**Kick-off memo: locking power cord, C19 to UK wall plug**

Data-room customers in the UK keep losing servers and UPS units when somebody brushes a cable and it slips out of the inlet. They need a mains cord with a fused UK plug at one end and a C19 connector that locks into the equipment at the other. Volume is 100,000 a year.

**Use**
- Carries 13 A at 240 V AC, 50 Hz, continuously, in dry indoor rooms.
- Reaches equipment 2.5 m of cable run from the wall socket.
- Stays locked under a 100 N pull on the cord. Unlocks with one hand, no tool and no more than 15 N.
- The user can change the fuse with a small screwdriver, but never while the plug is in the wall.
- Whole cord no heavier than 500 g, shipped coiled.

**What it mates with**
- Wall sockets to BS 1363-2; the plug follows BS 1363-1, and the fuse is a BS 1362 cartridge, 25.4 x 6.35 mm. Surface path from fuse to plug face: at least 5 mm.
- C20 inlets to IEC 60320: recess 29 x 21 mm, blades up to 6 x 2 mm, line and neutral 13 mm apart, earth 8 mm below them. Locking inlets have a notch in the wall nearest line and neutral, 8 mm wide, from 15 to 19 mm off the recess floor.
- Plain C20 inlets, without the notch, must still accept the connector.

**Room**
- Behind the inlet, cord guard included: 55 mm long, 38 mm wide, 34 mm high.
- Plug: no wider than 55 mm, for socket strips, and no more than 25 mm off the wall, for cabinets that stand close to it.

**Maker**
A cord-set moulder with its own press shop. It has no soldering line. Its presses pack the cavity at up to 10 MPa, and whatever lies inside has to survive that.

# The design

**What the brief fixes**

The plug's pins, the fuse and the C20 recess are given. Three cases size the rest: 13 A without a break, a 100 N pull on the cord, and 10 MPa of melt on anything hollow.

**The cord**

1. *Three cores of 1.5 mm², 3 m long, 8.2 mm across (H05VV-F 3G1.5).* A 1.0 mm² cord is rated 10 A. Cores of 2.5 mm² add 3 x 1 mm² x 3,000 mm x 8.9 mg = 80 g of copper, which takes a 445 g product to 525 g. At 13 A the cord loses about 2 x 3 m x 0.0133 Ω/m x 13² = 13 W, so it must be uncoiled in use.

2. *Soft PVC moulded over rigid inserts at both ends.* A screwed plug needs at least three terminal screws, two for a cord clamp and one for its cover: 600,000 screws a year. PVC straight over the wiring would flood the fuse and contacts. Rigid inserts keep the live parts open, and the PVC fuses to the sheath. At the connector it grips 18.5 mm of sheath: 100 / (π x 8.2 x 18.5) = 0.21 MPa.

**Fitting a fuse into 25 mm**

3. *The cord leaves downwards, along the wall.* Out of the back, its 21 mm guard would add to the plug's 22 mm.

4. *The fuse lies across the plug, between the earth pin and the power pins.* Those pins leave 16.2 mm, and the lid's recess takes 11. Laid lengthways, the 28.2 mm recess would run under the cord: 11.5 of chamber + 8.2 of cord + 2.5 of roof = 22.2 mm before any PVC on the back, against 18 mm this way. The fuse sits 5.5 mm toward line, which brings its first clip near the line pin and leaves the earth core a way round the other end.

5. *The fuse opens on the pin face.* The plug has to be out of the wall before anyone can reach it. A blade in a notch prises up the lid, whose two claws hold the fuse's barrel. The chamber leaves the claws under 0.2 mm a side to open and they need 0.4, so the lid brings the fuse with it. Without a fuse the claws hold nothing: the lid could drop out and leave the line clip bare on the pin face, live as the plug enters the wall. So two springy catches beside the claws hook 0.3 mm into the chamber's walls. Bending one takes 3,000 x 2.4 x 0.9³ x 0.3 / (4 x 5.3³) = 2.6 N when dry and about half that when damp; over their 45° slopes, with friction, the two hold an empty lid of under 1 g with 4 to 8 N. The lid's 4.4 mm high cups give a surface path of 0.7 + 4.4 = 5.1 mm.

6. *Riveted joints clamp metal on metal.* There is no soldering, and plastic under a contact relaxes. Every pin and clip rivet has a shoulder 0.2 mm above the moulding; copper lugs or a brass link, both 0.8 mm thick, are riveted onto it. The lug's full 6.4 x 0.8 section carries 13 / 5.1 = 2.5 A/mm², against 8.7 in the core.

7. *Base and cap in PBT-GF30.* The cap's 2.5 mm roof stands on partitions. Its widest bay is 11.6 mm: 10 x 11.6² / (2 x 2.5²) = 108 MPa, against about 190 in bending at room temperature. The PVC comes in at some 170 °C, so the roof's hot strength has to be worked out before the moulds are cut; if it falls short, the roof needs another partition.

**Holding 100 N, letting go at 15 N**

8. *A latch, not friction.* Three contacts give six leaf faces. At a friction of 0.2, each would have to press 100 / (6 x 0.2) = 83 N, and plugging in would be as hard as pulling out.

9. *A springy arm rooted near the connector's face.* It runs back past the tooth to a thumb pad outside the inlet. Rooted in the grip, the arm would not sink its tooth when the thumb pressed there, and would need a rocker. The price is that a pull compresses the arm. It also lifts the arm against the inlet's wall, which has to prop it. Direct stress is 100 / (6.4 x 1.0) = 16 MPa, and bending adds most of the rest; I estimate 63 to 81 MPa in all.

10. *Latch in PA6-GF30, moulded in one piece with its frame.* Acetal springs well but has no common V0 grade. The arm is 1.0 to 1.1 mm thick, and a gusset leads into its root. The tooth sinks 1.5 mm to lie flush; the carrier then stops the arm.

11. *The latch pulls on the carrier, not on soft PVC.* A key 8.2 mm wide and 1 mm high stands in the frame's window: 100 / 8.2 = 12 MPa.

**Meeting the inlet's blades**

12. *Folded brass contacts that float in the carrier.* The nose has 0.5 mm of play a side in the recess, so fixed contacts would be forced by the blades. The slots have 0.4 mm lead-ins. A rear cover closes the pockets against melt and backs the contacts.

**Making**

- Pins and clip rivets: cold headed brass; the rivet tails are spread at assembly. The power pins' PA6 sleeves are moulded on.
- Lugs, link, fuse clips and contacts: progressive dies, one thickness each, tinned. The fuse clips are phosphor bronze, for spring.
- Base, cap, contact carrier, fuse carrier, rear cover and latch: injection moulded, with draft and with slides for undercuts. The latch is gated in front of its root, to keep weld lines away from it. Two lifters in the core of the fuse chamber form the pockets for the lid's catches.
- Both bodies: PVC overmoulded, parted through the cord's axis. Steel shuts on the bare faces; blades in the slots locate the connector's carrier.
- Bought: cord, 13 A fuse, two twist ties.

**Assembly**

1. Mould the sleeves on the power pins; rivet each fuse clip to its rivet.
2. Thread the rear cover on the cord. Crimp three lugs at one end, three contacts at the other.
3. Press pins and clips into the base; lay on link and lugs; rivet.
4. Lay the cores between the partitions, fit the cap, mould the plug body.
5. Push the contacts into their carrier, snap on the rear cover, lay in the latch, mould the connector body.
6. Snap the fuse into its carrier and press both home.
7. Test continuity, polarity and insulation; coil and tie.

**Check against the brief**

| Target | Verdict |
|---|---|
| Reach 2.5 m | Met: about 3 m |
| 13 A continuous | Temperature rise to be tested |
| Standard faces | Drawn to the standards; type tests to be done |
| Locked at 100 N | To be tested, in real inlets, because their wall props the arm |
| Unlocks at 15 N | One hand, no tool: met by the thumb pad. Force to be tested; estimate 5 to 8 N |
| Plain C20 inlets | Fits, but holds by friction only |
| Room behind inlet | Met: 46 of 55 long, 33.5 of 38 wide, 29.5 of 34 high over the pad |
| Plug size | Met: 49 of 55 wide, 22 of 25 off the wall |
| 500 g | Met: 445 g |
| Fuse change | Only out of the wall: met. Draw force, estimated at 29 to 43 N with the lid's catches, to be tested, and so is their hold on an empty lid |
| 5 mm surface path | Met as drawn: 5.1 mm. Moulding tolerances may take 0.1 mm at most; if they take more, the cups and the ledge that they reach must be higher |
| 10 MPa of melt | Not shown: the roof's hot strength to be worked out before the moulds are cut, then first mouldings to be tested |
| No soldering | Met |
| Dry indoor use | Met; there are no gaskets |
| 100,000 a year | Not shown: cavities and cycle times to be worked out with the maker |

**Weak spots still open**

- The latch arm strains about 1.4% at its stop, by estimate; repeated use needs a life test. If the arm cracks, it must be thinner, and its hold at 100 N worked out again.
- The inserts pinch the sheath from 8.2 to 7.8 mm to keep melt out. Cord from the thin end of the standard's range would leak, so purchasing must hold 8.2.

design.py (build123d, millimetres) builds the pieces and their assembly, and ends with product, the parts list, where each made piece names the folder of its shop programs. Its other words: bodies: what moves as one, the first standing still; joins: how the copies of a body hold; joints: a tree, each at 0 in the pose drawn; holds_by: the pair that keeps a setting, or hand, or load; flexible: thin and springy; stops: copies that meet at the end of a range; cables: drawn only; order: each copy with the way it comes from, and how far; show: about six seconds of the product at work; set: formed after fitting; comes_out: pulls right out; bends: pressed aside as the other moves; in_place: wound, tied or threaded where it sits; limbs: a latch, tab or flap that bends as part of its piece; yearly: how many are made in a year; spec: the ratings, loads, sizes and flows of such a product; tools: tool points with their payload.

FILE: design.py
"""Mains cord, 3 m, 13 A: a fused BS 1363 plug and a latching IEC 60320 C19 connector, both moulded on."""
from functools import cache
from math import asin, atan2, cos, degrees, radians, sin, sqrt, tan

from build123d import *


DRAFT, FINE_DRAFT, INSIDE_R = 1, 0.5, 0.6
PLAY = 0.2  # between mouldings that the overmoulds then lock
FOOT = (Align.CENTER, Align.CENTER, Align.MIN)

# Cord H05VV-F 3G1.5 and its guards
CORD_D, CORD_SEAT_D = 8.2, 7.8  # the inserts pinch the sheath, which seals them against the melt
CORE_D, CORE_LAY, CORE_ANGLES, CORE_TWIST = 2.9, 1.7, (150, 30, 270), 180  # line, neutral, earth
GUARD_L, GUARD_ROOT_D, GUARD_TIP_D = 21, 15.5, 14
GUARD_GROOVES, GUARD_GROOVE = (8, 16), 1.3
GUARD_HOLES, GUARD_HOLE_D = (4, 12), 1.8  # left by the pins that centre the cord
BARREL_R, BARREL_CURL = 0.9, 290  # crimp barrel for 1.5 mm2; drawn as it leaves the die, before the crimp closes it

# Plug: its face is z = 0, the pins point to -z, earth lies toward +y and line toward +x.
PIN_PITCH, PIN_T = 22.2, 4  # BS 1363-1
POWER_W, POWER_L, EARTH_W, EARTH_L, SLEEVE_L = 6.35, 17.7, 8, 22.7, 9.3  # BS 1363-1
TIP_L, TIP_ANGLE = 1.6, 30  # BS 1363-1
LINE, NEUTRAL, EARTH = (PIN_PITCH / 2, 0), (-PIN_PITCH / 2, 0), (0, PIN_PITCH)
PINS = (Pos(*LINE), Pos(*NEUTRAL), Pos(*EARTH) * Rot(0, 0, 90))
NECK_D, NECK_T, SOCKET_DEPTH = 5, 2.8, 3.5  # a power pin's neck is round with two flats
GRIP, STAND_OFF = 0.04, 0.2  # pins and rivets are pressed into the base, and their shoulders stand clear of it
TAIL_D, HEAD_D, HEAD_H, RIVET_HOLE = 2.1, 3.6, 0.9, 2.2
PLUG_HALF, PLUG_TAPER, PLUG_REAR, PLUG_FRONT, PLUG_BOW = 24.4, 4, -12, 31.8, 1.6
PLUG_REAR_R, PLUG_FRONT_R, PLUG_EDGE_R, PLUG_DRAFT = 10, 7, 2.4, 2
PLUG_CROWN = ((-14, 20.5), (4, 22), (35, 17.8))  # (y, z) along the back
CORD_Z = 11.5  # cord axis, mould parting and the seam between base and cap
SCOOP_X, SCOOP_Y, SCOOP_Z, SCOOP_R, SCOOP_SLOPE = 21, -3, 18.5, 45, 28
MARKS, MARK_DEPTH = (((-16, 22.5), 7), ((-12.5, 13), 5.5), ((-19.5, 7), 5)), 0.3
LABEL_AT, LABEL_SIZE = (0, -7.6), (14, 3.4)
PROBE_FIELD, PROBE_PITCH, PROBE_D = (22, 12), 10, 2  # on the back, where two probes hold the cap down in the mould
SKIN, JACKET, WALL, PARTITION_T = 1.5, 2.4, 2, 1.5  # PVC on the face, PVC at the sides, outer and inner walls of base and cap
FLOOR_Z, BOSS_Z, PLINTH = 3.7, 5.5, 2.2
CAP_TOP, CAP_ROOF, CAP_SLOPE, LAP_T, LAP_H = 18, 2.5, 25, 1, 0.8  # on its partitions the cap bears 10 MPa of melt
FACE_PADS = ((-16.6, 18.4, -4.2, 4.8), (-7.4, 18.4, -4.2, 18.2), (-4.5, 4.5, 17, 28.8), (0, 18.4, 17, 28.2))  # x0, x1, y0, y1

# Fuse, BS 1362, across the plug between earth and the power pins
FUSE_L, FUSE_D, FUSE_CAP_L, FUSE_BARREL_D = 25.4, 6.35, 5.5, 6
FUSE_AT = Vector(5.5, 10.9, 4.9)
CHAMBER_L, CHAMBER_W, CEILING_Z, ROOF_Z = 26.6, 9.4, 9.2, 10.2  # takes the longest BS 1362 fuse, 26.2
LEDGE, LEDGE_Z, CUP_L = 0.8, 4.4, 10  # the lid's cups reach up to the ledge: 5 of creepage from the fuse to the face
LID_PLAY, PRY_W, PRY_L, PRY_DEPTH = 0.15, 4, 1.4, 2.7
LID_L, LID_W = CHAMBER_L + 2 * LEDGE, CHAMBER_W + 2 * LEDGE
LID_RIM = 0.9  # shuts the melt out of the chamber; the bare field is 2 longer at each end of the fuse
CLAW_L, CLAW_T, CLAW_BARB, CLAW_ANGLE, CLAW_TOP = 3, 1.4, 0.4, 30, 7.8
CATCH_X, CATCH_Z, CATCH_W, CATCH_T, CATCH_H = 2, 6.8, 2.4, 0.9, 0.5  # beside the claws; they hook 0.3 into the chamber's walls
CLIP_T, CLIP_W, CLIP_R, CLIP_BITE = 0.4, 6.4, 0.8, 0.15  # drawn into the cap by its bite, 7 N a leg
CLIP_KNEE, CLIP_FLANK, CLIP_SEAT, CLIP_LIP, CLIP_FLARE = 0.5, 1.3, 22, 1.5, 30
CLIP_XS = (FUSE_AT.X + (FUSE_L - CLIP_W) / 2, FUSE_AT.X - (FUSE_L - CLIP_W) / 2)
LUG_T, LUG_W, LUG_REACH, LUG_CORNER, LINK_R, LINK_STEP = 0.8, 6.4, 4.2, 2, 0.8, 3.9
PIN_SHOULDER, RIVET_SHOULDER = BOSS_Z + STAND_OFF, CORD_Z + STAND_OFF
LINK_PATH = [(y, z + LUG_T / 2) for y, z in ((-LUG_W / 2, PIN_SHOULDER), (LINK_STEP, PIN_SHOULDER), (LINK_STEP, RIVET_SHOULDER), (FUSE_AT.Y + LUG_W / 2, RIVET_SHOULDER))]
LINK_XS = (LINE[0] - LUG_W / 2, CLIP_XS[0] + LUG_W / 2)
COLLAR_D, COLLAR_H = 3.6, RIVET_SHOULDER - ROOF_Z  # of the clips' rivets; the earth pin's neck is as thick

# Partitions of base and cap stand on each other and on the chamber's walls; cores and link pass between them.
END_X, REAR_Y, FRONT_Y = FUSE_AT.X - CHAMBER_L / 2 - PARTITION_T, FUSE_AT.Y - CHAMBER_W / 2 - PARTITION_T, FUSE_AT.Y + CHAMBER_W / 2 + PARTITION_T
PARTITIONS = (*[(x, x + PARTITION_T, y0, y1) for x, y0, y1 in ((5, PLUG_REAR, PLUG_FRONT), (END_X, REAR_Y, FRONT_Y), (END_X, 25, PLUG_FRONT))],
              *[(x0, x1, REAR_Y, REAR_Y + PARTITION_T) for x0, x1 in ((-PLUG_HALF, -14), (END_X, -2.5))],
              *[(x0, x1, FRONT_Y - PARTITION_T, FRONT_Y) for x0, x1 in ((-PLUG_HALF, -14), (END_X, PLUG_HALF))])  # x0, x1, y0, y1

# Line, neutral and earth inside the plug: each core's lug, and its way there as points with directions
LUGS = (Pos(CLIP_XS[1], FUSE_AT.Y, RIVET_SHOULDER), Pos(*NEUTRAL, PIN_SHOULDER) * Rot(0, 0, -60), Pos(*EARTH, PIN_SHOULDER) * Rot(0, 0, 135))
LUG_MOUTHS = (-1, 1, 1)  # the end of the barrel that the core enters
CORE_WAYS = (((0.4, 1, 13.2, (0, 1, 0)),),
             ((-1.6, -1.6, 8.6, (-1, 0.5, -0.5)),),
             ((-5.2, 0.4, 11.8, (-1, 0.6, 0)), (-12, 5.7, 10.8, (-0.6, 1, -0.2)), (-11.6, 16.6, 8.5, (0.6, 1, -0.2))))

# Connector: its face is y = 0, the cord leaves toward +y, the latch is on top.
NOSE_W, NOSE_H, NOSE_L, NOSE_R = 28, 20, 21, 3.8  # IEC 60320 C19
POLE_PITCH, EARTH_DROP = 13, 8  # IEC 60320 C19
SLOT_H, SLOT_WS, SLOT_RIM, FACE_SKIN = 2.6, (6.4, 6.4, 7.2), 1, 4  # line, neutral, earth
LEAD_IN = 0.4  # takes up the nose's play in the inlet
POLES = (Pos(-POLE_PITCH / 2, 0, EARTH_DROP / 2), Pos(POLE_PITCH / 2, 0, EARTH_DROP / 2) * Rot(0, 180, 0), Pos(0, 0, -EARTH_DROP / 2))
HANDLE_W, HANDLE_H, HANDLE_END, HANDLE_R, HANDLE_FLAT = 33.5, 25, 46, 3.5, 23
RIB_START, RIB_PITCH, RIB_GROOVES, GROOVE_W, GROOVE_DEPTH, RIM_Y = 25.8, 3.1, 4, 1.2, 0.8, 41.6
NOSE_EDGE_R, RIB_EDGE_R = 0.6, 0.5
PROP_X, PROP_YS, PROP_D = 10.5, (23.4, 38.3), 3  # underneath, where four pins cradle carrier and cover in the mould
CARRIER_W, CARRIER_H, CARRIER_R, CARRIER_END, SPIGOT_L = 24.6, 17, 2.3, 38, 4  # walls of 2, and 1.5 under the latch
POCKET_W, POCKET_H, POCKET_SHIFT, POCKET_FRONT = 9, 4.7, 0.6, 6.7  # IEC 60320 first touch, 6.45 to 8 behind the face
HOLLOW_AT, HOLLOW_SIZE = (8.4, -3.3), (4.2, 6)
COVER_WALL, COVER_PLATE, COVER_END, SHEATH_END = 1.4, 2.5, 48.5, 45.5
FUNNEL_D, SPOUT_DS, FINGER_AT, FINGER_W = 11.6, (14.4, 10.6), (-2.5, -1), 2.3
CORE_EXITS = ((-2.9, CARRIER_END, 3.1, (0.2, 1, -0.1)), (2.9, CARRIER_END, 3.1, (-0.1, 1, -0.2)), (1.5, CARRIER_END, -3.2, (-0.4, 1, 0.4)))  # where the cores leave their pockets
BARB_Y, BARB_Z, BARB_L, BARB_W, BARB_H = 35.3, -2, 0.8, 3, 0.45  # off centre, so that the cover snaps on one way up
CONTACT_T, CONTACT_W, CONTACT_R, CONTACT_H, CONTACT_GAP = 0.6, 6.6, 0.8, 4, 1.5  # floats in its pocket; a blade of 2 spreads the gap, at 5 N a leaf
LIP_Y, LIP_RISE, WAIST_Y, LEAF_Y, RELIEF_R, BOX_YS, BARREL_YS = 7.1, 0.4, 8.3, 14, 1, (17, 23), (25.4, 30.4)
LEAF_Z, WAIST_Z = (CONTACT_H - CONTACT_T) / 2, (CONTACT_GAP + CONTACT_T) / 2
LEAF_PATH = [(LIP_Y, -WAIST_Z - LIP_RISE), (WAIST_Y, -WAIST_Z), (LEAF_Y, -LEAF_Z), (BOX_YS[1], -LEAF_Z)]
WEB_X = CONTACT_W / 2 + CONTACT_R + CONTACT_T / 2
BOX_PATH = [(0, -LEAF_Z), (WEB_X, -LEAF_Z), (WEB_X, LEAF_Z), (0, LEAF_Z)]
SEAT_Z, FLANGE_Y, FLANGE_W, FLANGE_T, KEY_Y, KEY_H = 7.8, 4.5, 14.4, 1, 24, 1
FRAME_W, FRAME_YS, FRAME_END_T = 11.5, (6, 34), 1
WINDOW_W = 8.4  # leaves 1 of steel on each side of the arm
ARM_W, KNEE_Y, PAD_YS, PAD_Z, PAD_CROWN_R = 6.4, 21.3, (25.5, 31.2), 17, 7
ROOT_BAR, GUSSET_L = 1.5, 1.5  # the frame's front bar takes the arm's moment in torsion, through a gusset under the arm
ARM_TS, ARM_RISE, PAD_T, PAD_TRAVEL = (1.1, 1, 1), 4.2, 1.8, 5.6  # thick at gusset, tooth and heel; the arm rises to take up the nose's play in the inlet
TOOTH_YS, TOOTH_H = (15.3, 18.5), 0.7  # ramp and catch; it stands 0.5 or more into the notch of a latching C20 inlet
ARM_ROOT, HEEL_Y = FRAME_YS[0] + ROOT_BAR, KNEE_Y + 0.4

LEAD = ((190, 125.5, 9.5), (155, 100, 4.5), (115, 94, 5.5))  # bearing, radius, height
BEARINGS = (72, 25, -20, -70, -120, -165, -205, -245)
TURNS = (
    ((87.5, 7.5), (88.5, 6.5), (92.5, 5), (96.5, 4.5), (99, 6.5), (98, 8), (99, 13), (90, 14)),
    ((85.5, 16), (82, 18.5), (84.5, 21), (96.5, 15), (102.5, 14.5), (96, 18), (98, 23), (99, 18)),
    ((96, 10), (100.5, 6.5), (103.5, 7), (106, 5), (107.5, 6.5), (108, 10.5), (108, 15), (109, 15)),
    ((103, 15), (100, 15), (87, 13), (84.5, 7), (91, 9.5), (87, 17.5), (89, 20), (91.5, 22.5)),
    ((94, 19), (92.5, 21), (101, 28)),
)
TIE_D, TIE_EYE_R, BACK_TIE, FRONT_TIE = 2, 2.6, 0, 4  # the ties' places among the bearings
CONNECTOR_AT = Pos(-140, -108, HANDLE_H / 2) * Rot(0, 0, -10)
PLUG_AT = Pos(60, -137, PLUG_HALF * cos(radians(PLUG_TAPER))) * Rot(0, 0, -38) * Rot(PLUG_TAPER, 0, 0) * Plane((0, 0, 0), (0, 0, -1), (-1, 0, 0)).location


def cord_guard():
    """A grooved guard along +y from the origin."""
    with BuildPart() as guard:
        with BuildSketch() as half:
            Polygon((0, -1), (GUARD_ROOT_D / 2, -1), (GUARD_TIP_D / 2, GUARD_L - 0.1), (0, GUARD_L), align=None)
            fillet(half.vertices().sort_by(Axis.Y)[-2], 1.2)
            with Locations([(GUARD_ROOT_D / 2 - (GUARD_ROOT_D - GUARD_TIP_D) / 2 * y / GUARD_L, y) for y in GUARD_GROOVES]):
                Trapezoid(GUARD_GROOVE + 0.4, 2 * GUARD_GROOVE, 80, rotation=90, mode=Mode.SUBTRACT)
        revolve(axis=Axis.Y)
        with Locations([(0, y) for y in GUARD_HOLES]):
            Cylinder(GUARD_HOLE_D / 2, GUARD_ROOT_D, mode=Mode.SUBTRACT)
    return guard.part


def cord_end(y0, y1, z=0, d=CORD_D):
    """The cord's sheath where it lies in a moulding."""
    return Solid.make_cylinder(d / 2, y1 - y0, Plane((0, y0, z), z_dir=(0, 1, 0)))


def bent_strip(corners, thickness, radius):
    """Section of a strip whose middle line runs through the corners."""
    with BuildSketch() as section:
        with BuildLine():
            FilletPolyline(corners, radius=radius + thickness / 2)
        trace(line_width=thickness)
    return section.sketch


def barrel(thickness):
    """Section of a crimp barrel that curls up from the underside of a strip at the origin."""
    with BuildSketch() as section:
        with BuildLine():
            CenterArc((0, BARREL_R + thickness), BARREL_R + thickness / 2, -90, BARREL_CURL)
        trace(line_width=thickness)
    return section.sketch


# ---- Plug ----

@cache
def power_neck():
    with BuildSketch() as neck:
        Circle(NECK_D / 2)
        Rectangle(POWER_W, NECK_T, mode=Mode.INTERSECT)
    return neck.sketch


def pin(width, length, neck):
    """A solid pin with its chamfered tip; its neck passes the base, so the riveted tail clamps a lug metal to metal."""
    with BuildPart() as part:
        with BuildSketch(Plane.XY.offset(TIP_L - length)):
            Rectangle(width, PIN_T)
        section = part.pending_faces[0]
        extrude(amount=length - TIP_L + SOCKET_DEPTH)
        extrude(section, amount=-TIP_L, taper=TIP_ANGLE)
        extrude(neck, amount=PIN_SHOULDER)
        Cylinder(TAIL_D / 2, PIN_SHOULDER + LUG_T, align=FOOT)
        with Locations((0, 0, PIN_SHOULDER + LUG_T)):
            Cylinder(HEAD_D / 2, HEAD_H, align=FOOT)
    return part.part


@cache
def make_earth_pin():
    return pin(EARTH_W, EARTH_L, Circle(COLLAR_D / 2))


@cache
def make_pin_sleeve():
    with BuildPart() as sleeve:
        with BuildSketch(Plane.XY.offset(-SLEEVE_L)):
            Rectangle(POWER_W, PIN_T)
            add(power_neck(), mode=Mode.SUBTRACT)
        extrude(amount=SLEEVE_L + SOCKET_DEPTH)
    return sleeve.part


@cache
def make_power_pin():
    with BuildPart() as part:
        add(pin(POWER_W, POWER_L, power_neck()))
        add(make_pin_sleeve(), mode=Mode.SUBTRACT)
    return part.part


@cache
def make_wire_lug():
    """A flag terminal: the rivet hole at the origin, the barrel across it toward +x."""
    with BuildPart() as lug:
        with BuildSketch() as plate:
            with Locations((-LUG_W / 2, 0)):
                Rectangle(LUG_W / 2 + LUG_REACH, LUG_W, align=(Align.MIN, Align.CENTER))
            fillet(plate.vertices().group_by(Axis.X)[0], LUG_CORNER)
            Circle(RIVET_HOLE / 2, mode=Mode.SUBTRACT)
        extrude(amount=LUG_T)
        with BuildSketch(Plane.XZ.move(Pos(LUG_REACH, 0, 0))):
            add(barrel(LUG_T))
        extrude(amount=LUG_W / 2, both=True)
    return lug.part


@cache
def make_line_link():
    """Steps up from the line pin's tail to the first fuse clip's rivet."""
    with BuildPart() as link:
        with BuildSketch(Plane.YZ.offset(LINK_XS[0])):
            add(bent_strip(LINK_PATH, LUG_T, LINK_R))
        extrude(amount=LINK_XS[1] - LINK_XS[0])
        with Locations(LINE, (CLIP_XS[0], FUSE_AT.Y)):
            Cylinder(RIVET_HOLE / 2, CAP_TOP, align=FOOT, mode=Mode.SUBTRACT)
    return link.part


def clip_path():
    """Middle line of a fuse clip about the fuse's axis: each leg turns in behind the cap, and draws the fuse home."""
    knee = Vector((FUSE_D + CLIP_T) / 2 - CLIP_BITE, -CLIP_KNEE)
    waist = knee + Vector(0, -CLIP_FLANK).rotate(Axis.Z, -CLIP_SEAT)
    lip = waist + Vector(0, -CLIP_LIP).rotate(Axis.Z, CLIP_FLARE)
    leg = [(knee.X, ROOF_Z - CLIP_T / 2 - FUSE_AT.Z), *[(p.X, p.Y) for p in (knee, waist, lip)]]
    return [(-y, z) for y, z in leg[::-1]] + leg


@cache
def make_fuse_clip():
    with BuildPart() as clip:
        with BuildSketch(Plane.YZ):
            add(bent_strip(clip_path(), CLIP_T, CLIP_R))
        extrude(amount=CLIP_W / 2, both=True)
        Cylinder(RIVET_HOLE / 2, ROOF_Z, align=FOOT, mode=Mode.SUBTRACT)
    return clip.part


@cache
def make_clip_rivet():
    """Its collar passes the chamber's roof: one tail clamps the clip on it, the other the link or lug, metal to metal."""
    with BuildPart() as rivet:
        Cylinder(COLLAR_D / 2, COLLAR_H, align=FOOT)
        with Locations((0, 0, -CLIP_T)):
            Cylinder(TAIL_D / 2, CLIP_T + COLLAR_H + LUG_T, align=FOOT)
        with Locations((0, 0, -CLIP_T - HEAD_H), (0, 0, COLLAR_H + LUG_T)):
            Cylinder(HEAD_D / 2, HEAD_H, align=FOOT)
    return rivet.part


def make_fuse():
    with BuildPart() as fuse:
        Cylinder(FUSE_BARREL_D / 2, FUSE_L - 2 * FUSE_CAP_L, rotation=(0, 90, 0))
        with GridLocations(FUSE_L - FUSE_CAP_L, 0, 2, 1):
            Cylinder(FUSE_D / 2, FUSE_CAP_L, rotation=(0, 90, 0))
        fillet(fuse.edges().filter_by(lambda e: abs(e.center().X) > FUSE_L / 2 - 0.1), 0.4)
    return fuse.part


@cache
def make_fuse_carrier():
    """The chamber's lid, which fits either way round: two cups cover the clips and stop the fuse's ends, two claws snap round its barrel.
    Inside the chamber the claws have no room to open, so the lid always draws the fuse. Two catches hold the lid in without a fuse."""
    length, width, radius = LID_L - 2 * LID_PLAY, LID_W - 2 * LID_PLAY, FUSE_BARREL_D / 2
    tip, inner, slope = radius - CLAW_BARB, radius + 0.15, tan(radians(CLAW_ANGLE))
    catch = FUSE_AT.Z + sqrt(radius ** 2 - tip ** 2)
    with BuildPart() as carrier:
        with BuildSketch():
            RectangleRounded(length, width, 0.6)
        extrude(amount=LEDGE_Z, taper=FINE_DRAFT)
        with BuildSketch(Plane.XY.offset(SKIN)):
            Rectangle(length - 2 * CUP_L, LID_W)
            with GridLocations(length - CUP_L, 0, 2, 1):
                RectangleRounded(CUP_L - 2 * LEDGE, width - 2 * LEDGE, 0.3)
        extrude(amount=LEDGE_Z, taper=-FINE_DRAFT, mode=Mode.SUBTRACT)
        with Locations((0, 0, FUSE_AT.Z)):
            Cylinder(radius, FUSE_L - 2 * FUSE_CAP_L, rotation=(0, 90, 0), mode=Mode.SUBTRACT)
        with BuildSketch(Plane.YZ, Plane.YZ.rotated((0, 0, 180))):
            Polygon((inner, SKIN), (inner + CLAW_T, SKIN), (inner + CLAW_T - 0.06, CLAW_TOP), (tip + (CLAW_TOP - catch) * slope, CLAW_TOP),
                    (tip, catch), (inner, catch - (inner - tip) / slope), align=None)
        extrude(amount=CLAW_L)
        side = inner + CLAW_T - 0.06
        with BuildSketch(Plane.YZ.offset(-CATCH_X), Plane.YZ.rotated((0, 0, 180)).offset(-CATCH_X)):
            Polygon((side - CATCH_T - 0.05, SKIN), (side, SKIN), (side, CATCH_Z - CATCH_H), (side + CATCH_H, CATCH_Z),
                    (side - 0.1, CLAW_TOP), (side - CATCH_T, CLAW_TOP), align=None)
        extrude(amount=CATCH_W / 2, both=True)
    return carrier.part


def plug_outline(inset):
    """The plug's widest section, at the height of the cord."""
    rear, front = (PLUG_HALF - y * tan(radians(PLUG_TAPER)) for y in (PLUG_REAR, PLUG_FRONT))
    with BuildSketch(Plane.XY.offset(CORD_Z)) as outline:
        with BuildLine():
            sides = Polyline((-front, PLUG_FRONT), (-rear, PLUG_REAR), (rear, PLUG_REAR), (front, PLUG_FRONT))
            ThreePointArc(sides @ 1, (0, PLUG_FRONT + PLUG_BOW), sides @ 0)
        make_face()
        fillet(outline.vertices().group_by(Axis.Y)[0], PLUG_REAR_R)
        fillet(outline.vertices().group_by(Axis.Y)[-1], PLUG_FRONT_R)
        if inset:
            offset(amount=-inset)
    return outline.sketch


def pin_sections(margin):
    with BuildSketch() as sections:
        for place, width in zip(PINS, (POWER_W, POWER_W, EARTH_W)):
            with Locations(place):
                Rectangle(width + 2 * margin, PIN_T + 2 * margin)
    return sections.sketch


def walls(spans):
    """Rectangles (x0, x1, y0, y1) in the seam between base and cap."""
    with BuildSketch(Plane.XY.offset(CORD_Z)) as sketch:
        for x0, x1, y0, y1 in spans:
            with Locations((x0, y0)):
                Rectangle(x1 - x0, y1 - y0, align=Align.MIN)
    return sketch.sketch


def lap(play=0):
    """The cap's tongue, which lies inside the tray's rim."""
    return extrude(plug_outline(JACKET + LAP_T) - plug_outline(JACKET + WALL + play), amount=LAP_H, dir=(0, 0, -1))


def cord_seat():
    return cord_end(PLUG_REAR + JACKET - 0.5, PLUG_REAR / 2, CORD_Z, CORD_SEAT_D)

@cache
def base_outside():
    """The tray with the pads that come through the plug's face, and the closed rim round the fuse's lid."""
    with BuildPart() as base:
        extrude(plug_outline(JACKET), amount=SKIN - CORD_Z, taper=DRAFT)
        with BuildSketch():
            for x0, x1, y0, y1 in FACE_PADS:
                with Locations(((x0 + x1) / 2, (y0 + y1) / 2)):
                    RectangleRounded(x1 - x0, y1 - y0, 1)
            with Locations((FUSE_AT.X, FUSE_AT.Y)):
                RectangleRounded(LID_L + 2 * LID_RIM, LID_W + 2 * LID_RIM, 1)
        extrude(amount=SKIN)
    return base.part


@cache
def base_room():
    """The inside of the tray, round the pin bosses, fuse chamber and partitions, with the rebate for the cap."""
    with BuildPart() as room:
        extrude(plug_outline(JACKET + WALL), amount=FLOOR_Z - CORD_Z, taper=DRAFT)
        fillet(room.faces().sort_by(Axis.Z)[0].edges(), INSIDE_R)
        with BuildSketch(Plane.XY.offset(FLOOR_Z)):
            add(pin_sections(PARTITION_T))
            with Locations((FUSE_AT.X, FUSE_AT.Y)):
                Rectangle(LID_L + 2 * PLINTH, LID_W + 2 * PLINTH)
        extrude(amount=BOSS_Z - FLOOR_Z, mode=Mode.SUBTRACT)
        extrude(walls([*PARTITIONS, (END_X, PLUG_HALF, REAR_Y, FRONT_Y)]), amount=-CORD_Z, taper=-FINE_DRAFT, mode=Mode.SUBTRACT)
        add([lap(PLAY / 2), cord_seat()])
    return room.part

@cache
def lid_recess():
    """With a notch, through which a blade gets behind the lid."""
    with BuildPart() as recess:
        with BuildSketch():
            with Locations((FUSE_AT.X, FUSE_AT.Y)):
                RectangleRounded(LID_L, LID_W, 0.5)
        extrude(amount=LEDGE_Z, taper=FINE_DRAFT)
        with Locations((FUSE_AT.X, FUSE_AT.Y + LID_W / 2)):
            Box(PRY_W, 2 * PRY_L, PRY_DEPTH, align=FOOT)
    return recess.part


@cache
def make_plug_base():
    clips = [(x, FUSE_AT.Y, CEILING_Z) for x in CLIP_XS]
    with BuildPart() as base:
        add(base_outside())
        add([base_room(), lid_recess()], mode=Mode.SUBTRACT)
        with BuildSketch(Plane.XY.offset(LEDGE_Z)):
            with Locations((FUSE_AT.X, FUSE_AT.Y)):
                RectangleRounded(CHAMBER_L, CHAMBER_W, 0.5)
        extrude(amount=CEILING_Z - LEDGE_Z, taper=FINE_DRAFT, mode=Mode.SUBTRACT)
        with Locations([(FUSE_AT.X - s * CATCH_X, FUSE_AT.Y + s * CHAMBER_W / 2, CATCH_Z - CATCH_H) for s in (1, -1)]):  # pockets for the lid's catches
            Box(CATCH_W + 2 * PLAY, 2 * CATCH_H, 2 * CATCH_H + 2 * PLAY, align=FOOT, mode=Mode.SUBTRACT)
        with Locations(clips):  # each clip lies in a pocket, which keeps it square to the fuse
            Box(CLIP_W + PLAY, FUSE_D + 2 * CLIP_T + PLAY, ROOF_Z - CEILING_Z, align=FOOT, mode=Mode.SUBTRACT)
        extrude(pin_sections(-GRIP / 2), amount=SOCKET_DEPTH, mode=Mode.SUBTRACT)
        with BuildSketch():  # holes for the pins' necks
            with Locations(LINE, NEUTRAL):
                add(power_neck())
            with Locations(EARTH):
                Circle(COLLAR_D / 2)
            offset(amount=-GRIP / 2)
        extrude(amount=BOSS_Z, mode=Mode.SUBTRACT)
        with Locations(clips):
            Cylinder((COLLAR_D - GRIP) / 2, CORD_Z - CEILING_Z, align=FOOT, mode=Mode.SUBTRACT)
    return base.part


@cache
def cap_form(wall=0, roof=0):
    with BuildPart() as form:
        extrude(plug_outline(JACKET + wall), amount=CAP_TOP - roof - CORD_Z, taper=CAP_SLOPE)
        fillet(form.faces().sort_by(Axis.Z)[-1].edges(), INSIDE_R)
    return form.part


@cache
def cap_room():
    with BuildPart() as room:
        add(cap_form(WALL, CAP_ROOF))
        extrude(walls(PARTITIONS), amount=CAP_TOP - CORD_Z, taper=-FINE_DRAFT, mode=Mode.SUBTRACT)
        add(cord_seat())
    return room.part


@cache
def make_inner_cap():
    """Its partitions stand on the base's, and its tongue props the tray's rim."""
    with BuildPart() as cap:
        add([cap_form(), lap()])
        add(cap_room(), mode=Mode.SUBTRACT)
    return cap.part


@cache
def plug_form():
    """The outside of the plug."""
    with BuildPart() as plug:
        extrude(plug_outline(0), amount=2 * CORD_Z, taper=PLUG_DRAFT)
        with BuildSketch(Plane.YZ.offset(-2 * PLUG_HALF)):
            with BuildLine():
                crown = ThreePointArc(PLUG_CROWN)
                Polyline(crown @ 1, (PLUG_CROWN[-1][0], 0), (PLUG_CROWN[0][0], 0), crown @ 0)
            make_face()
        extrude(amount=4 * PLUG_HALF, dir=(1, 0, 0), mode=Mode.INTERSECT)
        fillet(plug.faces().sort_by(Axis.Z)[-1].edges(), PLUG_EDGE_R)
        extrude(plug_outline(0), amount=-CORD_Z, taper=PLUG_DRAFT)
        fillet(plug.faces().sort_by(Axis.Z)[0].edges(), 0.8)
        with BuildPart(mode=Mode.PRIVATE) as scoop:  # finger grips under the rim of the back
            with BuildSketch(Plane.XZ) as section:
                Polygon((0, 0), (SCOOP_R - SCOOP_Z * tan(radians(SCOOP_SLOPE)), 0), (SCOOP_R, SCOOP_Z), (0, SCOOP_Z + 4), align=None)
                fillet(section.vertices().sort_by(Axis.X)[-1], 0.8)
            revolve(axis=Axis.Z)
        with Locations((SCOOP_X + SCOOP_R, SCOOP_Y), (-SCOOP_X - SCOOP_R, SCOOP_Y)):
            add(scoop.part, mode=Mode.SUBTRACT)
        with BuildSketch():
            for at, d in MARKS:
                with Locations(at):
                    Circle(d / 2)
            with Locations(LABEL_AT):
                SlotOverall(*LABEL_SIZE)
        extrude(amount=MARK_DEPTH, mode=Mode.SUBTRACT)
        with BuildSketch(Plane.XY.offset(PLUG_CROWN[1][1] - 2 * MARK_DEPTH)):
            with Locations((0, PLUG_CROWN[1][0])):
                SlotOverall(*PROBE_FIELD)
        extrude(amount=1, mode=Mode.SUBTRACT)
        with Locations([(x, PLUG_CROWN[1][0], CAP_TOP) for x in (-PROBE_PITCH / 2, PROBE_PITCH / 2)]):
            Cone(PROBE_D / 2, PROBE_D / 2 + 0.1, 5, align=FOOT, mode=Mode.SUBTRACT)
        with Locations(Pos(0, PLUG_REAR, CORD_Z) * Rot(0, 0, 180)):
            add(cord_guard())
    return plug.part


@cache
def make_plug_body():
    with BuildPart() as body:
        add(plug_form())
        add([base_outside(), cap_form(), cord_end(PLUG_REAR - 2 * GUARD_L, 0, CORD_Z)], mode=Mode.SUBTRACT)
    return body.part


# ---- Connector ----

def across(y):
    """A sketch plane with x to the right and z up; extrusions run toward the face."""
    return Plane.XZ.offset(-y)


@cache
def make_socket_contact():
    """Two leaves on a folded box, and a crimp barrel behind the lower one."""
    with BuildPart() as contact:
        with BuildSketch(Plane.YZ):
            add(bent_strip(LEAF_PATH, CONTACT_T, CONTACT_R))
            mirror(about=Plane.XZ)
            with Locations(((BOX_YS[0] + BARREL_YS[1]) / 2, -LEAF_Z)):
                Rectangle(BARREL_YS[1] - BOX_YS[0], CONTACT_T)
        extrude(amount=CONTACT_W / 2, both=True)
        with BuildSketch(across(BOX_YS[1])):
            add(bent_strip(BOX_PATH, CONTACT_T, CONTACT_R))
        extrude(amount=BOX_YS[1] - BOX_YS[0])
        with Locations((CONTACT_W / 2, BOX_YS[0] - RELIEF_R)):  # eases the corner where the leaves meet the web
            Cylinder(RELIEF_R, 2 * CONTACT_H, mode=Mode.SUBTRACT)
        with BuildSketch(across(BARREL_YS[1])):
            with Locations((CONTACT_W / 2, -CONTACT_H / 2)):
                add(barrel(CONTACT_T))
        extrude(amount=BARREL_YS[1] - BARREL_YS[0])
    return contact.part


def slots(rim):
    with BuildSketch(across(0)) as openings:
        for pole, width in zip(POLES, SLOT_WS):
            with Locations((pole.position.X, pole.position.Z)):
                RectangleRounded(width + 2 * rim, SLOT_H + 2 * rim, 0.3)
    return openings.sketch


@cache
def carrier_outside():
    with BuildPart() as carrier:
        with BuildSketch(across(CARRIER_END - SPIGOT_L)) as section:
            RectangleRounded(CARRIER_W, CARRIER_H, CARRIER_R)
        extrude(amount=CARRIER_END - SPIGOT_L - FACE_SKIN, taper=FINE_DRAFT)
        extrude(section.sketch, amount=-SPIGOT_L)
        extrude(slots(SLOT_RIM), amount=-FACE_SKIN, taper=-FINE_DRAFT)
        with BuildSketch(across(FRAME_YS[1])):  # the latch's seat
            with Locations((0, SEAT_Z + FLANGE_T / 2)):
                Trapezoid(FLANGE_W + 2 * FLANGE_T, FLANGE_T, 45, rotation=180)
        extrude(amount=FRAME_YS[1], mode=Mode.SUBTRACT)
        with Locations((0, KEY_Y, SEAT_Z)):  # a key in the latch's window takes its pull
            Box(WINDOW_W - PLAY, FRAME_YS[1] - FRAME_END_T - PLAY / 2 - KEY_Y, KEY_H, align=(Align.CENTER, Align.MIN, Align.MIN))
        with BuildSketch(Plane.XY.offset(BARB_Z)):  # a barb on each side holds the rear cover on
            with Locations((0, BARB_Y + BARB_L / 2)):
                Trapezoid(CARRIER_W + 2 * BARB_H, BARB_L, degrees(atan2(BARB_L, BARB_H)))
        extrude(amount=BARB_W / 2, both=True)
    return carrier.part


@cache
def carrier_room():
    """Three contact pockets, and two hollows that keep the walls even."""
    with BuildPart() as room:
        with BuildSketch(across(CARRIER_END)):
            with Locations([(p.X, p.Z) for p in [(pole * Pos(POCKET_SHIFT, 0, 0)).position for pole in POLES]]):
                RectangleRounded(POCKET_W, POCKET_H, 0.4)
            with Locations(HOLLOW_AT, (-HOLLOW_AT[0], HOLLOW_AT[1])):
                RectangleRounded(*HOLLOW_SIZE, 0.8)
        extrude(amount=CARRIER_END - POCKET_FRONT, taper=FINE_DRAFT)
    return room.part


@cache
def make_contact_carrier():
    with BuildPart() as carrier:
        add(carrier_outside())
        add(carrier_room(), mode=Mode.SUBTRACT)
        extrude(slots(0.06), amount=-POCKET_FRONT, taper=FINE_DRAFT, mode=Mode.SUBTRACT)
        chamfer([edge for rim in carrier.faces().group_by(Axis.Y)[0] for edge in rim.inner_wires()[0].edges()], LEAD_IN)
    return carrier.part


@cache
def cover_outside():
    """A skirt over the carrier, a plate on its end, and a spout for the cord."""
    with BuildPart() as cover:
        with BuildSketch(across(CARRIER_END - SPIGOT_L)):
            RectangleRounded(CARRIER_W + 2 * COVER_WALL, CARRIER_H + 2 * COVER_WALL, CARRIER_R + COVER_WALL)
        extrude(amount=-SPIGOT_L - COVER_PLATE, taper=DRAFT)
        with Locations(across(COVER_END)):
            Cone(SPOUT_DS[1] / 2, SPOUT_DS[0] / 2, COVER_END - CARRIER_END - COVER_PLATE, align=FOOT)
    return cover.part


def fingers():
    """One in each pocket backs the contact's tail."""
    with BuildSketch(across(CARRIER_END)) as section:
        with Locations([(p.X, p.Z) for p in [(pole * Pos(FINGER_AT[0], 0, FINGER_AT[1])).position for pole in POLES]]):
            Rectangle(FINGER_W, FINGER_W)
    return section.sketch


@cache
def cover_room():
    """The inside of the skirt, and the funnel in which the cores gather."""
    with BuildPart() as room:
        with Locations(across(SHEATH_END)):
            Cone(CORD_SEAT_D / 2, FUNNEL_D / 2, SHEATH_END - CARRIER_END, align=FOOT)
        extrude(fingers(), amount=CARRIER_END - SHEATH_END, taper=-FINE_DRAFT, mode=Mode.SUBTRACT)
        with BuildSketch(across(CARRIER_END)):
            RectangleRounded(CARRIER_W + PLAY, CARRIER_H + PLAY, CARRIER_R + PLAY / 2)
        extrude(amount=SPIGOT_L, taper=-FINE_DRAFT)
    return room.part


def barb_window(side):
    """Room for a barb, right through the cover's wall on the +x or -x side."""
    with BuildPart() as window:
        with Locations((side * (CARRIER_W + PLAY) / 2, BARB_Y + BARB_L / 2, BARB_Z)):
            Box(CARRIER_W, BARB_L + 2 * PLAY, BARB_W + 2 * PLAY, align=(Align.MIN if side > 0 else Align.MAX, Align.CENTER, Align.CENTER))
    return window.part


@cache
def make_rear_cover():
    """The melt presses its plate onto the carrier's end, which shuts the pockets."""
    with BuildPart() as cover:
        add(cover_outside())
        add([cover_room(), barb_window(1), barb_window(-1)], mode=Mode.SUBTRACT)
        with Locations(across(COVER_END)):
            Cone(CORD_D / 2, CORD_SEAT_D / 2, COVER_END - SHEATH_END, align=FOOT, mode=Mode.SUBTRACT)
        extrude(fingers(), amount=CARRIER_END - BARREL_YS[1] - PLAY, taper=FINE_DRAFT)
    return cover.part


@cache
def latch_outside():
    """Flange and frame; the frame lies flush with the nose and steps up with the handle."""
    with BuildPart() as frame:
        with BuildSketch(Plane.XY.offset(SEAT_Z)):
            with Locations((0, FLANGE_Y)):
                Rectangle(FLANGE_W, FRAME_YS[1] - FLANGE_Y, align=(Align.CENTER, Align.MIN))
        extrude(amount=FLANGE_T)
        with BuildSketch(Plane.XY.offset(SEAT_Z + FLANGE_T)):
            with Locations((0, sum(FRAME_YS) / 2)):
                Rectangle(FRAME_W, FRAME_YS[1] - FRAME_YS[0])
        extrude(amount=HANDLE_H / 2 - SEAT_Z - FLANGE_T, taper=DRAFT)
        with BuildSketch(Plane.YZ):
            shoulder = [(NOSE_L + z * tan(radians(DRAFT)), z) for z in (NOSE_H / 2, HANDLE_H / 2)]
            Polygon((0, NOSE_H / 2), *shoulder, (0, HANDLE_H / 2), align=None)
        extrude(amount=FRAME_W, both=True, mode=Mode.SUBTRACT)
    return frame.part


def on_arm(y, height=0):
    """The point (y, z) that lies so high above the arm's top face."""
    return y, NOSE_H / 2 + (y - ARM_ROOT) * tan(radians(ARM_RISE)) + height


@cache
def make_latch():
    """5 to 8 N on the pad sink the tooth 1.5, flush with the nose; then heel and foot land on the carrier and take the rest."""
    (ramp, catch), (front, back), under, sole = TOOTH_YS, PAD_YS, PAD_Z - PAD_T, SEAT_Z + KEY_H + PAD_TRAVEL
    with BuildPart() as arm:
        with BuildSketch(Plane.YZ) as side:
            root = [on_arm(ARM_ROOT), (ARM_ROOT - 0.5, NOSE_H / 2), (ARM_ROOT - 0.5, SEAT_Z), (ARM_ROOT, SEAT_Z), on_arm(ARM_ROOT + GUSSET_L, -ARM_TS[0])]
            underside = [on_arm(ramp, -ARM_TS[1]), on_arm(HEEL_Y, -ARM_TS[2]), (front + 1, under)]
            foot = [(back - PAD_T, under), (back - PAD_T + 0.2, sole), (back - 0.2, sole), (back, under)]
            pad = [(back, PAD_Z), (front, PAD_Z), on_arm(KNEE_Y)]
            tooth = [on_arm(catch), on_arm(catch, TOOTH_H), on_arm(ramp)]
            Polygon(*root, *underside, *foot, *pad, *tooth, align=None)
            fillet([v for v in side.vertices() if any(Vector(v) == Vector(p) for p in (root[-1], underside[-1], foot[0], *pad))], INSIDE_R)
        extrude(amount=ARM_W, both=True)
        with BuildSketch(Plane.XY.offset(SEAT_Z)) as plan:  # the arm flares into its root
            Rectangle(ARM_W, 2 * FRAME_YS[1])
            Rectangle(FRAME_W, 2 * ARM_ROOT - 0.1)
            fillet([v for v in plan.vertices() if abs(v.X) < ARM_W / 2 + 0.1 and 0 < v.Y < ARM_ROOT], 0.8)
        extrude(amount=PAD_Z, taper=DRAFT, mode=Mode.INTERSECT)
        with Locations((0, 0, PAD_Z - PAD_CROWN_R + 0.1)):  # the pad is rounded across
            Cylinder(PAD_CROWN_R, 2 * FRAME_YS[1], rotation=(90, 0, 0), mode=Mode.INTERSECT)
    with BuildPart() as latch:
        add(latch_outside())
        with BuildSketch(Plane.XY.offset(SEAT_Z)):
            with Locations((0, ARM_ROOT)):
                Rectangle(WINDOW_W, FRAME_YS[1] - FRAME_END_T - ARM_ROOT, align=(Align.CENTER, Align.MIN))
        extrude(amount=PAD_Z, taper=-FINE_DRAFT, mode=Mode.SUBTRACT)
        add(arm.part)
    return latch.part


def band(width, height, y0, y1, radius, edge=0):
    """The upper half of a length of the connector, drafted from z = 0, with round corners and soft ends."""
    with BuildPart() as part:
        with BuildSketch():
            with Locations((0, (y0 + y1) / 2)):
                Rectangle(width, y1 - y0)
        extrude(amount=height / 2, taper=DRAFT)
        fillet(part.edges().group_by(Axis.Z)[-1].filter_by(Axis.Y), radius)
        if edge:
            ends = part.faces().sort_by(Axis.Y)
            fillet([e for e in ends[0].edges() + ends[-1].edges() if e.center().Z > 0.1], edge)
    return part.part


@cache
def connector_form():
    """The outside of the connector: nose, ribbed handle, rim and guard."""
    grooves = [RIB_START + k * RIB_PITCH for k in range(RIB_GROOVES)] + [RIM_Y - GROOVE_W]
    ribs = zip([NOSE_L] + [y + GROOVE_W for y in grooves], grooves + [HANDLE_END])
    with BuildPart() as form:
        add(band(NOSE_W, NOSE_H, -1, NOSE_L + 1, NOSE_R))
        split(bisect_by=Plane.XZ, keep=Keep.BOTTOM)
        fillet([e for e in form.faces().sort_by(Axis.Y)[0].edges() if e.center().Z > 0.1], NOSE_EDGE_R)
        add(band(HANDLE_W - 2 * GROOVE_DEPTH, HANDLE_H - 2 * GROOVE_DEPTH, NOSE_L + 1, HANDLE_END - 1, HANDLE_R - GROOVE_DEPTH))
        add([band(HANDLE_W, HANDLE_H, y0, y1, HANDLE_R, RIB_EDGE_R) for y0, y1 in ribs])
        add(band(HANDLE_FLAT, HANDLE_H, NOSE_L + 1, grooves[-1] - 1, RIB_EDGE_R))
        mirror(about=Plane.XY)
        with Locations((0, HANDLE_END)):
            add(cord_guard())
        with Locations([(x, y, -HANDLE_H / 2) for x in (-PROP_X, PROP_X) for y in PROP_YS]):
            Cone(PROP_D / 2, PROP_D / 2 - 0.1, (HANDLE_H - CARRIER_H) / 2 + CARRIER_R, align=FOOT, mode=Mode.SUBTRACT)
    return form.part


@cache
def make_connector_body():
    with BuildPart() as body:  # the melt that runs into the rear cover's windows is left out
        add(connector_form())
        add([carrier_outside(), cover_outside(), latch_outside(), cord_end(CARRIER_END, HANDLE_END + 2 * GUARD_L)], mode=Mode.SUBTRACT)
    return body.part

# ---- Cord ----

def make_tie(station, eye_lean):
    """A twist tie round the turns at one bearing, its ends twisted into an eye on top."""
    strands = [Vector(turn[station]) for turn in TURNS if station < len(turn)]
    middle, reach = sum(strands, Vector()) / len(strands), (CORD_D + TIE_D) / 2
    with BuildSketch(Plane.XZ) as bundle:
        Polygon(sorted(strands, key=lambda p: atan2(p.Y - middle.Y, p.X - middle.X)), align=None)
        offset(amount=reach)
    loop, top = bundle.sketch.wire(), max(strands, key=lambda p: p.Y)
    with BuildPart() as tie:
        with BuildSketch(Plane(loop @ 0, z_dir=loop % 0)):
            Circle(TIE_D / 2)
        sweep(path=loop)
        with Locations(Pos(top.X, 0, top.Y) * Rot(0, eye_lean, 0) * Pos(0, TIE_EYE_R, reach + 0.4)):
            Torus(TIE_EYE_R, 0.4 * TIE_D)
    return tie.part


def spot(place, x, y, z, way=(0, 1, 0)):
    """A point of the plug or the connector, and a direction there, as the product lies."""
    at = (place * Pos(x, y, z)).position
    return at, ((place * Pos(x, y, z) * Pos(way)).position - at).normalized()


@cache
def cord_path():
    """The cord's middle line, from inside the rear cover, round the coil, to inside the plug."""
    rings = [*LEAD, *((bearing, *at) for turn in TURNS for bearing, at in zip(BEARINGS, turn))]
    (start, out), (end, home) = spot(CONNECTOR_AT, 0, HANDLE_END + GUARD_L, 0), spot(PLUG_AT, 0, PLUG_REAR - GUARD_L, CORD_Z)
    with BuildLine() as path:
        Line(spot(CONNECTOR_AT, 0, SHEATH_END, 0)[0], start)
        Spline(start, *[(r * cos(radians(b)), r * sin(radians(b)), z) for b, r, z in rings], end, tangents=(out, home), tangent_scalars=(1, 1))
        Line(end, spot(PLUG_AT, 0, PLUG_REAR / 2, CORD_Z)[0])
    return path.wire()


def cable(d, finish, run):
    return {"d": d, "finish": finish, "through": [["cord set", list(at), list(way)] for at, way in run]}

def core(run, colour, pole, way_out, angle, way_in_plug, lug, mouth):
    """A core that twists along the cord from its contact to its lug, and its stripped ends in the two barrels."""
    laid = []
    for k, (at, way) in enumerate(run):
        side, turn = way.cross(Vector(0, 0, 1)).normalized(), radians(angle + CORE_TWIST * k / (len(run) - 1))
        laid.append((at + (side * cos(turn) + side.cross(way) * sin(turn)) * CORE_LAY, way))
    in_contact = [spot(CONNECTOR_AT * pole, CONTACT_W / 2, y, CONTACT_T + BARREL_R - CONTACT_H / 2) for y in BARREL_YS]
    in_lug = [spot(PLUG_AT * lug, LUG_REACH, end * LUG_W / 2, LUG_T + BARREL_R, (0, -mouth, 0)) for end in (mouth, -mouth)]
    insulated = [in_contact[1], spot(CONNECTOR_AT, *way_out), *laid, *[spot(PLUG_AT, *p) for p in way_in_plug], in_lug[0]]
    return [cable(CORE_D, f"{colour} plastic", insulated), *[cable(2 * BARREL_R, "copper", end) for end in (in_contact, in_lug)]]


if __name__ == "__main__":
    assembly = Compound(children=[
        PLUG_AT * make_plug_body(),  # Plug body-1
        PLUG_AT * make_plug_base(),  # Plug base-1
        PLUG_AT * make_inner_cap(),  # Inner cap-1
        PLUG_AT * PINS[2] * make_earth_pin(),  # Earth pin-1
        *[PLUG_AT * place * make_power_pin() for place in PINS[:2]],  # Power pin
        *[PLUG_AT * place * make_pin_sleeve() for place in PINS[:2]],  # Pin sleeve
        *[PLUG_AT * place * make_wire_lug() for place in LUGS],  # Wire lug
        PLUG_AT * make_line_link(),  # Line link-1
        *[PLUG_AT * Pos(x, FUSE_AT.Y, FUSE_AT.Z) * make_fuse_clip() for x in CLIP_XS],  # Fuse clip
        *[PLUG_AT * Pos(x, FUSE_AT.Y, ROOF_Z) * make_clip_rivet() for x in CLIP_XS],  # Clip rivet
        PLUG_AT * Pos(FUSE_AT) * make_fuse(),  # Fuse-1
        PLUG_AT * Pos(FUSE_AT.X, FUSE_AT.Y) * make_fuse_carrier(),  # Fuse carrier-1
        CONNECTOR_AT * make_connector_body(),  # Connector body-1
        CONNECTOR_AT * make_contact_carrier(),  # Contact carrier-1
        *[CONNECTOR_AT * pole * make_socket_contact() for pole in POLES],  # Socket contact
        CONNECTOR_AT * make_rear_cover(),  # Rear cover-1
        CONNECTOR_AT * make_latch(),  # Latch-1
        Rot(0, 0, BEARINGS[FRONT_TIE]) * make_tie(FRONT_TIE, -35),  # Front tie-1
        Rot(0, 0, BEARINGS[BACK_TIE]) * make_tie(BACK_TIE, 20),  # Back tie-1
    ])

BLACK, IVORY, YELLOW = "#26262a plastic", "#efe6da plastic", "#f7cf3a plastic"
CORE_COLOURS = ("brown", "blue", "green")  # earth is green and yellow
RUN = [(cord_path() @ (k / 120), cord_path() % (k / 120)) for k in range(121)]
PIN_WAY, BACK_WAY = (list(spot(PLUG_AT, 0, 0, 0, (0, 0, z))[1]) for z in (-1, 1))
LATCH_ROOT, LATCH_AXIS = spot(CONNECTOR_AT, 0, ARM_ROOT, (NOSE_H - ARM_TS[0]) / 2, (-1, 0, 0))
LATCH_SWING = degrees(asin((on_arm(HEEL_Y, -ARM_TS[2])[1] - SEAT_Z) / (HEEL_Y - ARM_ROOT)))
CORD_WAY = list(spot(CONNECTOR_AT, 0, 0, 0)[1])
MAINS_PATH = ["Line link-1", "Clip rivet-1", "Fuse clip-1", "Fuse-1", "Fuse clip-2", "Clip rivet-2", "Wire lug-1", "Socket contact-1", "Socket contact-2", "Wire lug-2"]

product = {
    "name": "Locking C19 to UK plug power cord",
    "yearly": 100000,
    "pieces": {
        "Plug body": {"folder": "plug_body", "material": "PVC", "finish": BLACK},  # both bodies are plasticised PVC
        "Plug base": {"folder": "plug_base", "material": "PBT-GF30 V0", "finish": IVORY},
        "Inner cap": {"folder": "inner_cap", "material": "PBT-GF30 V0", "finish": IVORY},
        "Earth pin": {"folder": "earth_pin", "material": "brass C260", "finish": "brass", "set": True},
        "Power pin": {"folder": "power_pin", "material": "brass C260", "finish": "brass", "set": True},
        "Pin sleeve": {"folder": "pin_sleeve", "material": "PA6 V0", "finish": IVORY},
        "Wire lug": {"folder": "wire_lug", "material": "copper", "finish": "tin"},
        "Line link": {"folder": "line_link", "material": "brass C260", "finish": "tin"},
        "Fuse clip": {"folder": "fuse_clip", "material": "phosphor bronze", "finish": "tin", "flexible": True},
        "Clip rivet": {"folder": "clip_rivet", "material": "brass C260", "finish": "brass", "set": True},
        "Fuse": {"bought": "cartridge fuse BS 1362 13 A 240 V, 25.4 x 6.35", "material": "ceramic", "finish": "white", "grams": 2.4},  # its caps are nickel-plated copper
        "Fuse carrier": {"folder": "fuse_carrier", "material": "PA6 V0", "finish": IVORY, "flexible": True},
        "Connector body": {"folder": "connector_body", "material": "PVC", "finish": BLACK},
        "Contact carrier": {"folder": "contact_carrier", "material": "PBT-GF30 V0", "finish": YELLOW},
        "Socket contact": {"folder": "socket_contact", "material": "brass C260", "finish": "tin", "flexible": True},
        "Rear cover": {"folder": "rear_cover", "material": "PA6 V0", "finish": IVORY},
        "Latch": {"folder": "latch", "material": "PA6-GF30 V0", "finish": YELLOW},
        "Front tie": {"bought": "twist tie, PVC-coated wire 2 x 150", "material": "PVC", "finish": BLACK, "grams": 0.6},  # both have a steel core
        "Back tie": {"bought": "twist tie, PVC-coated wire 2 x 150", "material": "PVC", "finish": BLACK, "grams": 0.6},
    },
    "bodies": {"cord set": ["Plug body-1"], "fuse": ["Fuse carrier-1", "Fuse-1"]},  # only the limp cord links plug and connector
    "joins": [  # the cores are also crimped in lugs and contacts, and both bodies fuse to the sheath
        *[[f"Pin sleeve-{k}", f"Power pin-{k}", "overmould"] for k in (1, 2)],
        *[[held, "Plug base-1", "press"] for held in ("Earth pin-1", "Power pin-1", "Power pin-2", "Clip rivet-1", "Clip rivet-2")],
        ["Power pin-1", "Line link-1", "stake"], ["Power pin-2", "Wire lug-2", "stake"], ["Earth pin-1", "Wire lug-3", "stake"],
        *[[f"Clip rivet-{k}", held, "stake"] for k, strip in ((1, "Line link-1"), (2, "Wire lug-1")) for held in (f"Fuse clip-{k}", strip)],
        *[["Plug body-1", insert, "overmould"] for insert in ("Plug base-1", "Inner cap-1")],
        ["Fuse-1", "Fuse carrier-1", "snap"],
        ["Rear cover-1", "Contact carrier-1", "snap"],
        *[["Connector body-1", insert, "overmould"] for insert in ("Contact carrier-1", "Rear cover-1", "Latch-1")],
    ],
    "joints": [{"name": "fuse change", "type": "slide", "on": "cord set", "moves": "fuse", "at": list((PLUG_AT * Pos(FUSE_AT)).position), "axis": PIN_WAY,
                "range": [0, 30], "comes_out": True, "holds_by": ["Fuse clip-1", "Fuse-1"]}],  # the second clip holds as much
    "bends": [*[[f"Fuse clip-{k}", "Fuse-1"] for k in (1, 2)], ["Fuse carrier-1", "Plug base-1"]],  # the lid's catches bend past the chamber's walls
    "limbs": [{"name": "latch", "of": "Latch-1", "box": [[0.1 - WINDOW_W / 2, ARM_ROOT, SEAT_Z], [WINDOW_W / 2 - 0.1, PAD_YS[1] + 0.3, PAD_Z + 1]],
               "at": list(LATCH_ROOT), "axis": list(LATCH_AXIS), "range": [0, LATCH_SWING]}],  # it bends along its length
    "stops": [{"joint": "latch", "at": LATCH_SWING, "between": ["latch", "Contact carrier-1"]},
              {"joint": "fuse change", "at": 0, "between": ["Fuse carrier-1", "Plug base-1"]}],
    "cables": [cable(CORD_D, BLACK, RUN),  # bought: H05VV-F 3G1.5
               *[wire for each in zip(CORE_COLOURS, POLES, CORE_EXITS, CORE_ANGLES, CORE_WAYS, LUGS, LUG_MOUTHS) for wire in core(RUN, *each)]],
    "order": [  # sleeves and bodies are moulded on, not slid on; lugs and contacts are crimped on their cores before they go in
        {"put": ["Plug base-1"]},
        *[step for k in (1, 2) for step in (
            {"group": f"sleeved pin {k}", "steps": [{"put": [f"Power pin-{k}"]}, {"put": [f"Pin sleeve-{k}"], "from": BACK_WAY, "travel": 20}]},
            {"put": [f"@sleeved pin {k}"], "from": PIN_WAY, "travel": 15})],
        {"put": ["Earth pin-1"], "from": PIN_WAY, "travel": 15},
        *[step for k in (1, 2) for step in (
            {"group": f"riveted clip {k}", "steps": [{"put": [f"Fuse clip-{k}"]}, {"put": [f"Clip rivet-{k}"], "from": BACK_WAY, "travel": 10}]},
            {"put": [f"@riveted clip {k}"], "from": PIN_WAY, "travel": 40})],
        {"put": ["Line link-1", "Wire lug-1", "Wire lug-2", "Wire lug-3"], "from": BACK_WAY, "travel": 15},
        {"put": ["Inner cap-1"], "from": BACK_WAY, "travel": 15},
        {"put": ["Plug body-1"], "from": BACK_WAY, "travel": 25},
        {"group": "connector", "steps": [
            {"put": ["Contact carrier-1"]},
            {"put": [f"Socket contact-{k}" for k in (1, 2, 3)], "from": CORD_WAY, "travel": 35},
            {"put": ["Rear cover-1"], "from": CORD_WAY, "travel": 15},
            {"put": ["Latch-1"], "from": [0, 0, 1], "travel": 10},
            {"put": ["Connector body-1"], "from": [0, 0, -1], "travel": 30}]},
        {"put": ["@connector"], "from": [0, 0, 1], "travel": 30},  # it is built on the cord's other end
        {"group": "fuse in carrier", "steps": [{"put": ["Fuse carrier-1"]}, {"put": ["Fuse-1"], "from": BACK_WAY, "travel": 10}]},
        {"put": ["@fuse in carrier"], "from": PIN_WAY, "travel": 35},
        {"put": ["Front tie-1", "Back tie-1"], "in_place": "tied"},
    ],
    "show": [{"move": {"latch": LATCH_SWING}, "seconds": 1}, {"move": {"latch": 0}, "seconds": 0.5},
             {"move": {"fuse change": 30}, "seconds": 2}, {"move": {"fuse change": 0}, "seconds": 2}],
    "spec": {
        "volts": 240, "watts": 3120,  # passed on to the load
        "grams": 445,
        "mates": [["Connector body-1", "C19"], ["Plug base-1", "BS 1363 plug"]],
        # The inlet's wall lies over the arm behind the tooth and props it under this pull; it is no piece of the product
        "loads": [{"on": "Latch-1", "newtons": 100, "way": [-v for v in CORD_WAY], "at": list(spot(CONNECTOR_AT, 0, *on_arm(TOOTH_YS[1], TOOTH_H / 2))[0])}],
        "live": dict.fromkeys(MAINS_PATH, 240),  # the power pins are live too, but only inside the wall socket
        "swap": {"pull": CORD_WAY, "grip": "Connector body-1", "release": "latch", "tools": False},
        "amps": dict.fromkeys(["Power pin-1", "Power pin-2", *MAINS_PATH], 13),
    },
}
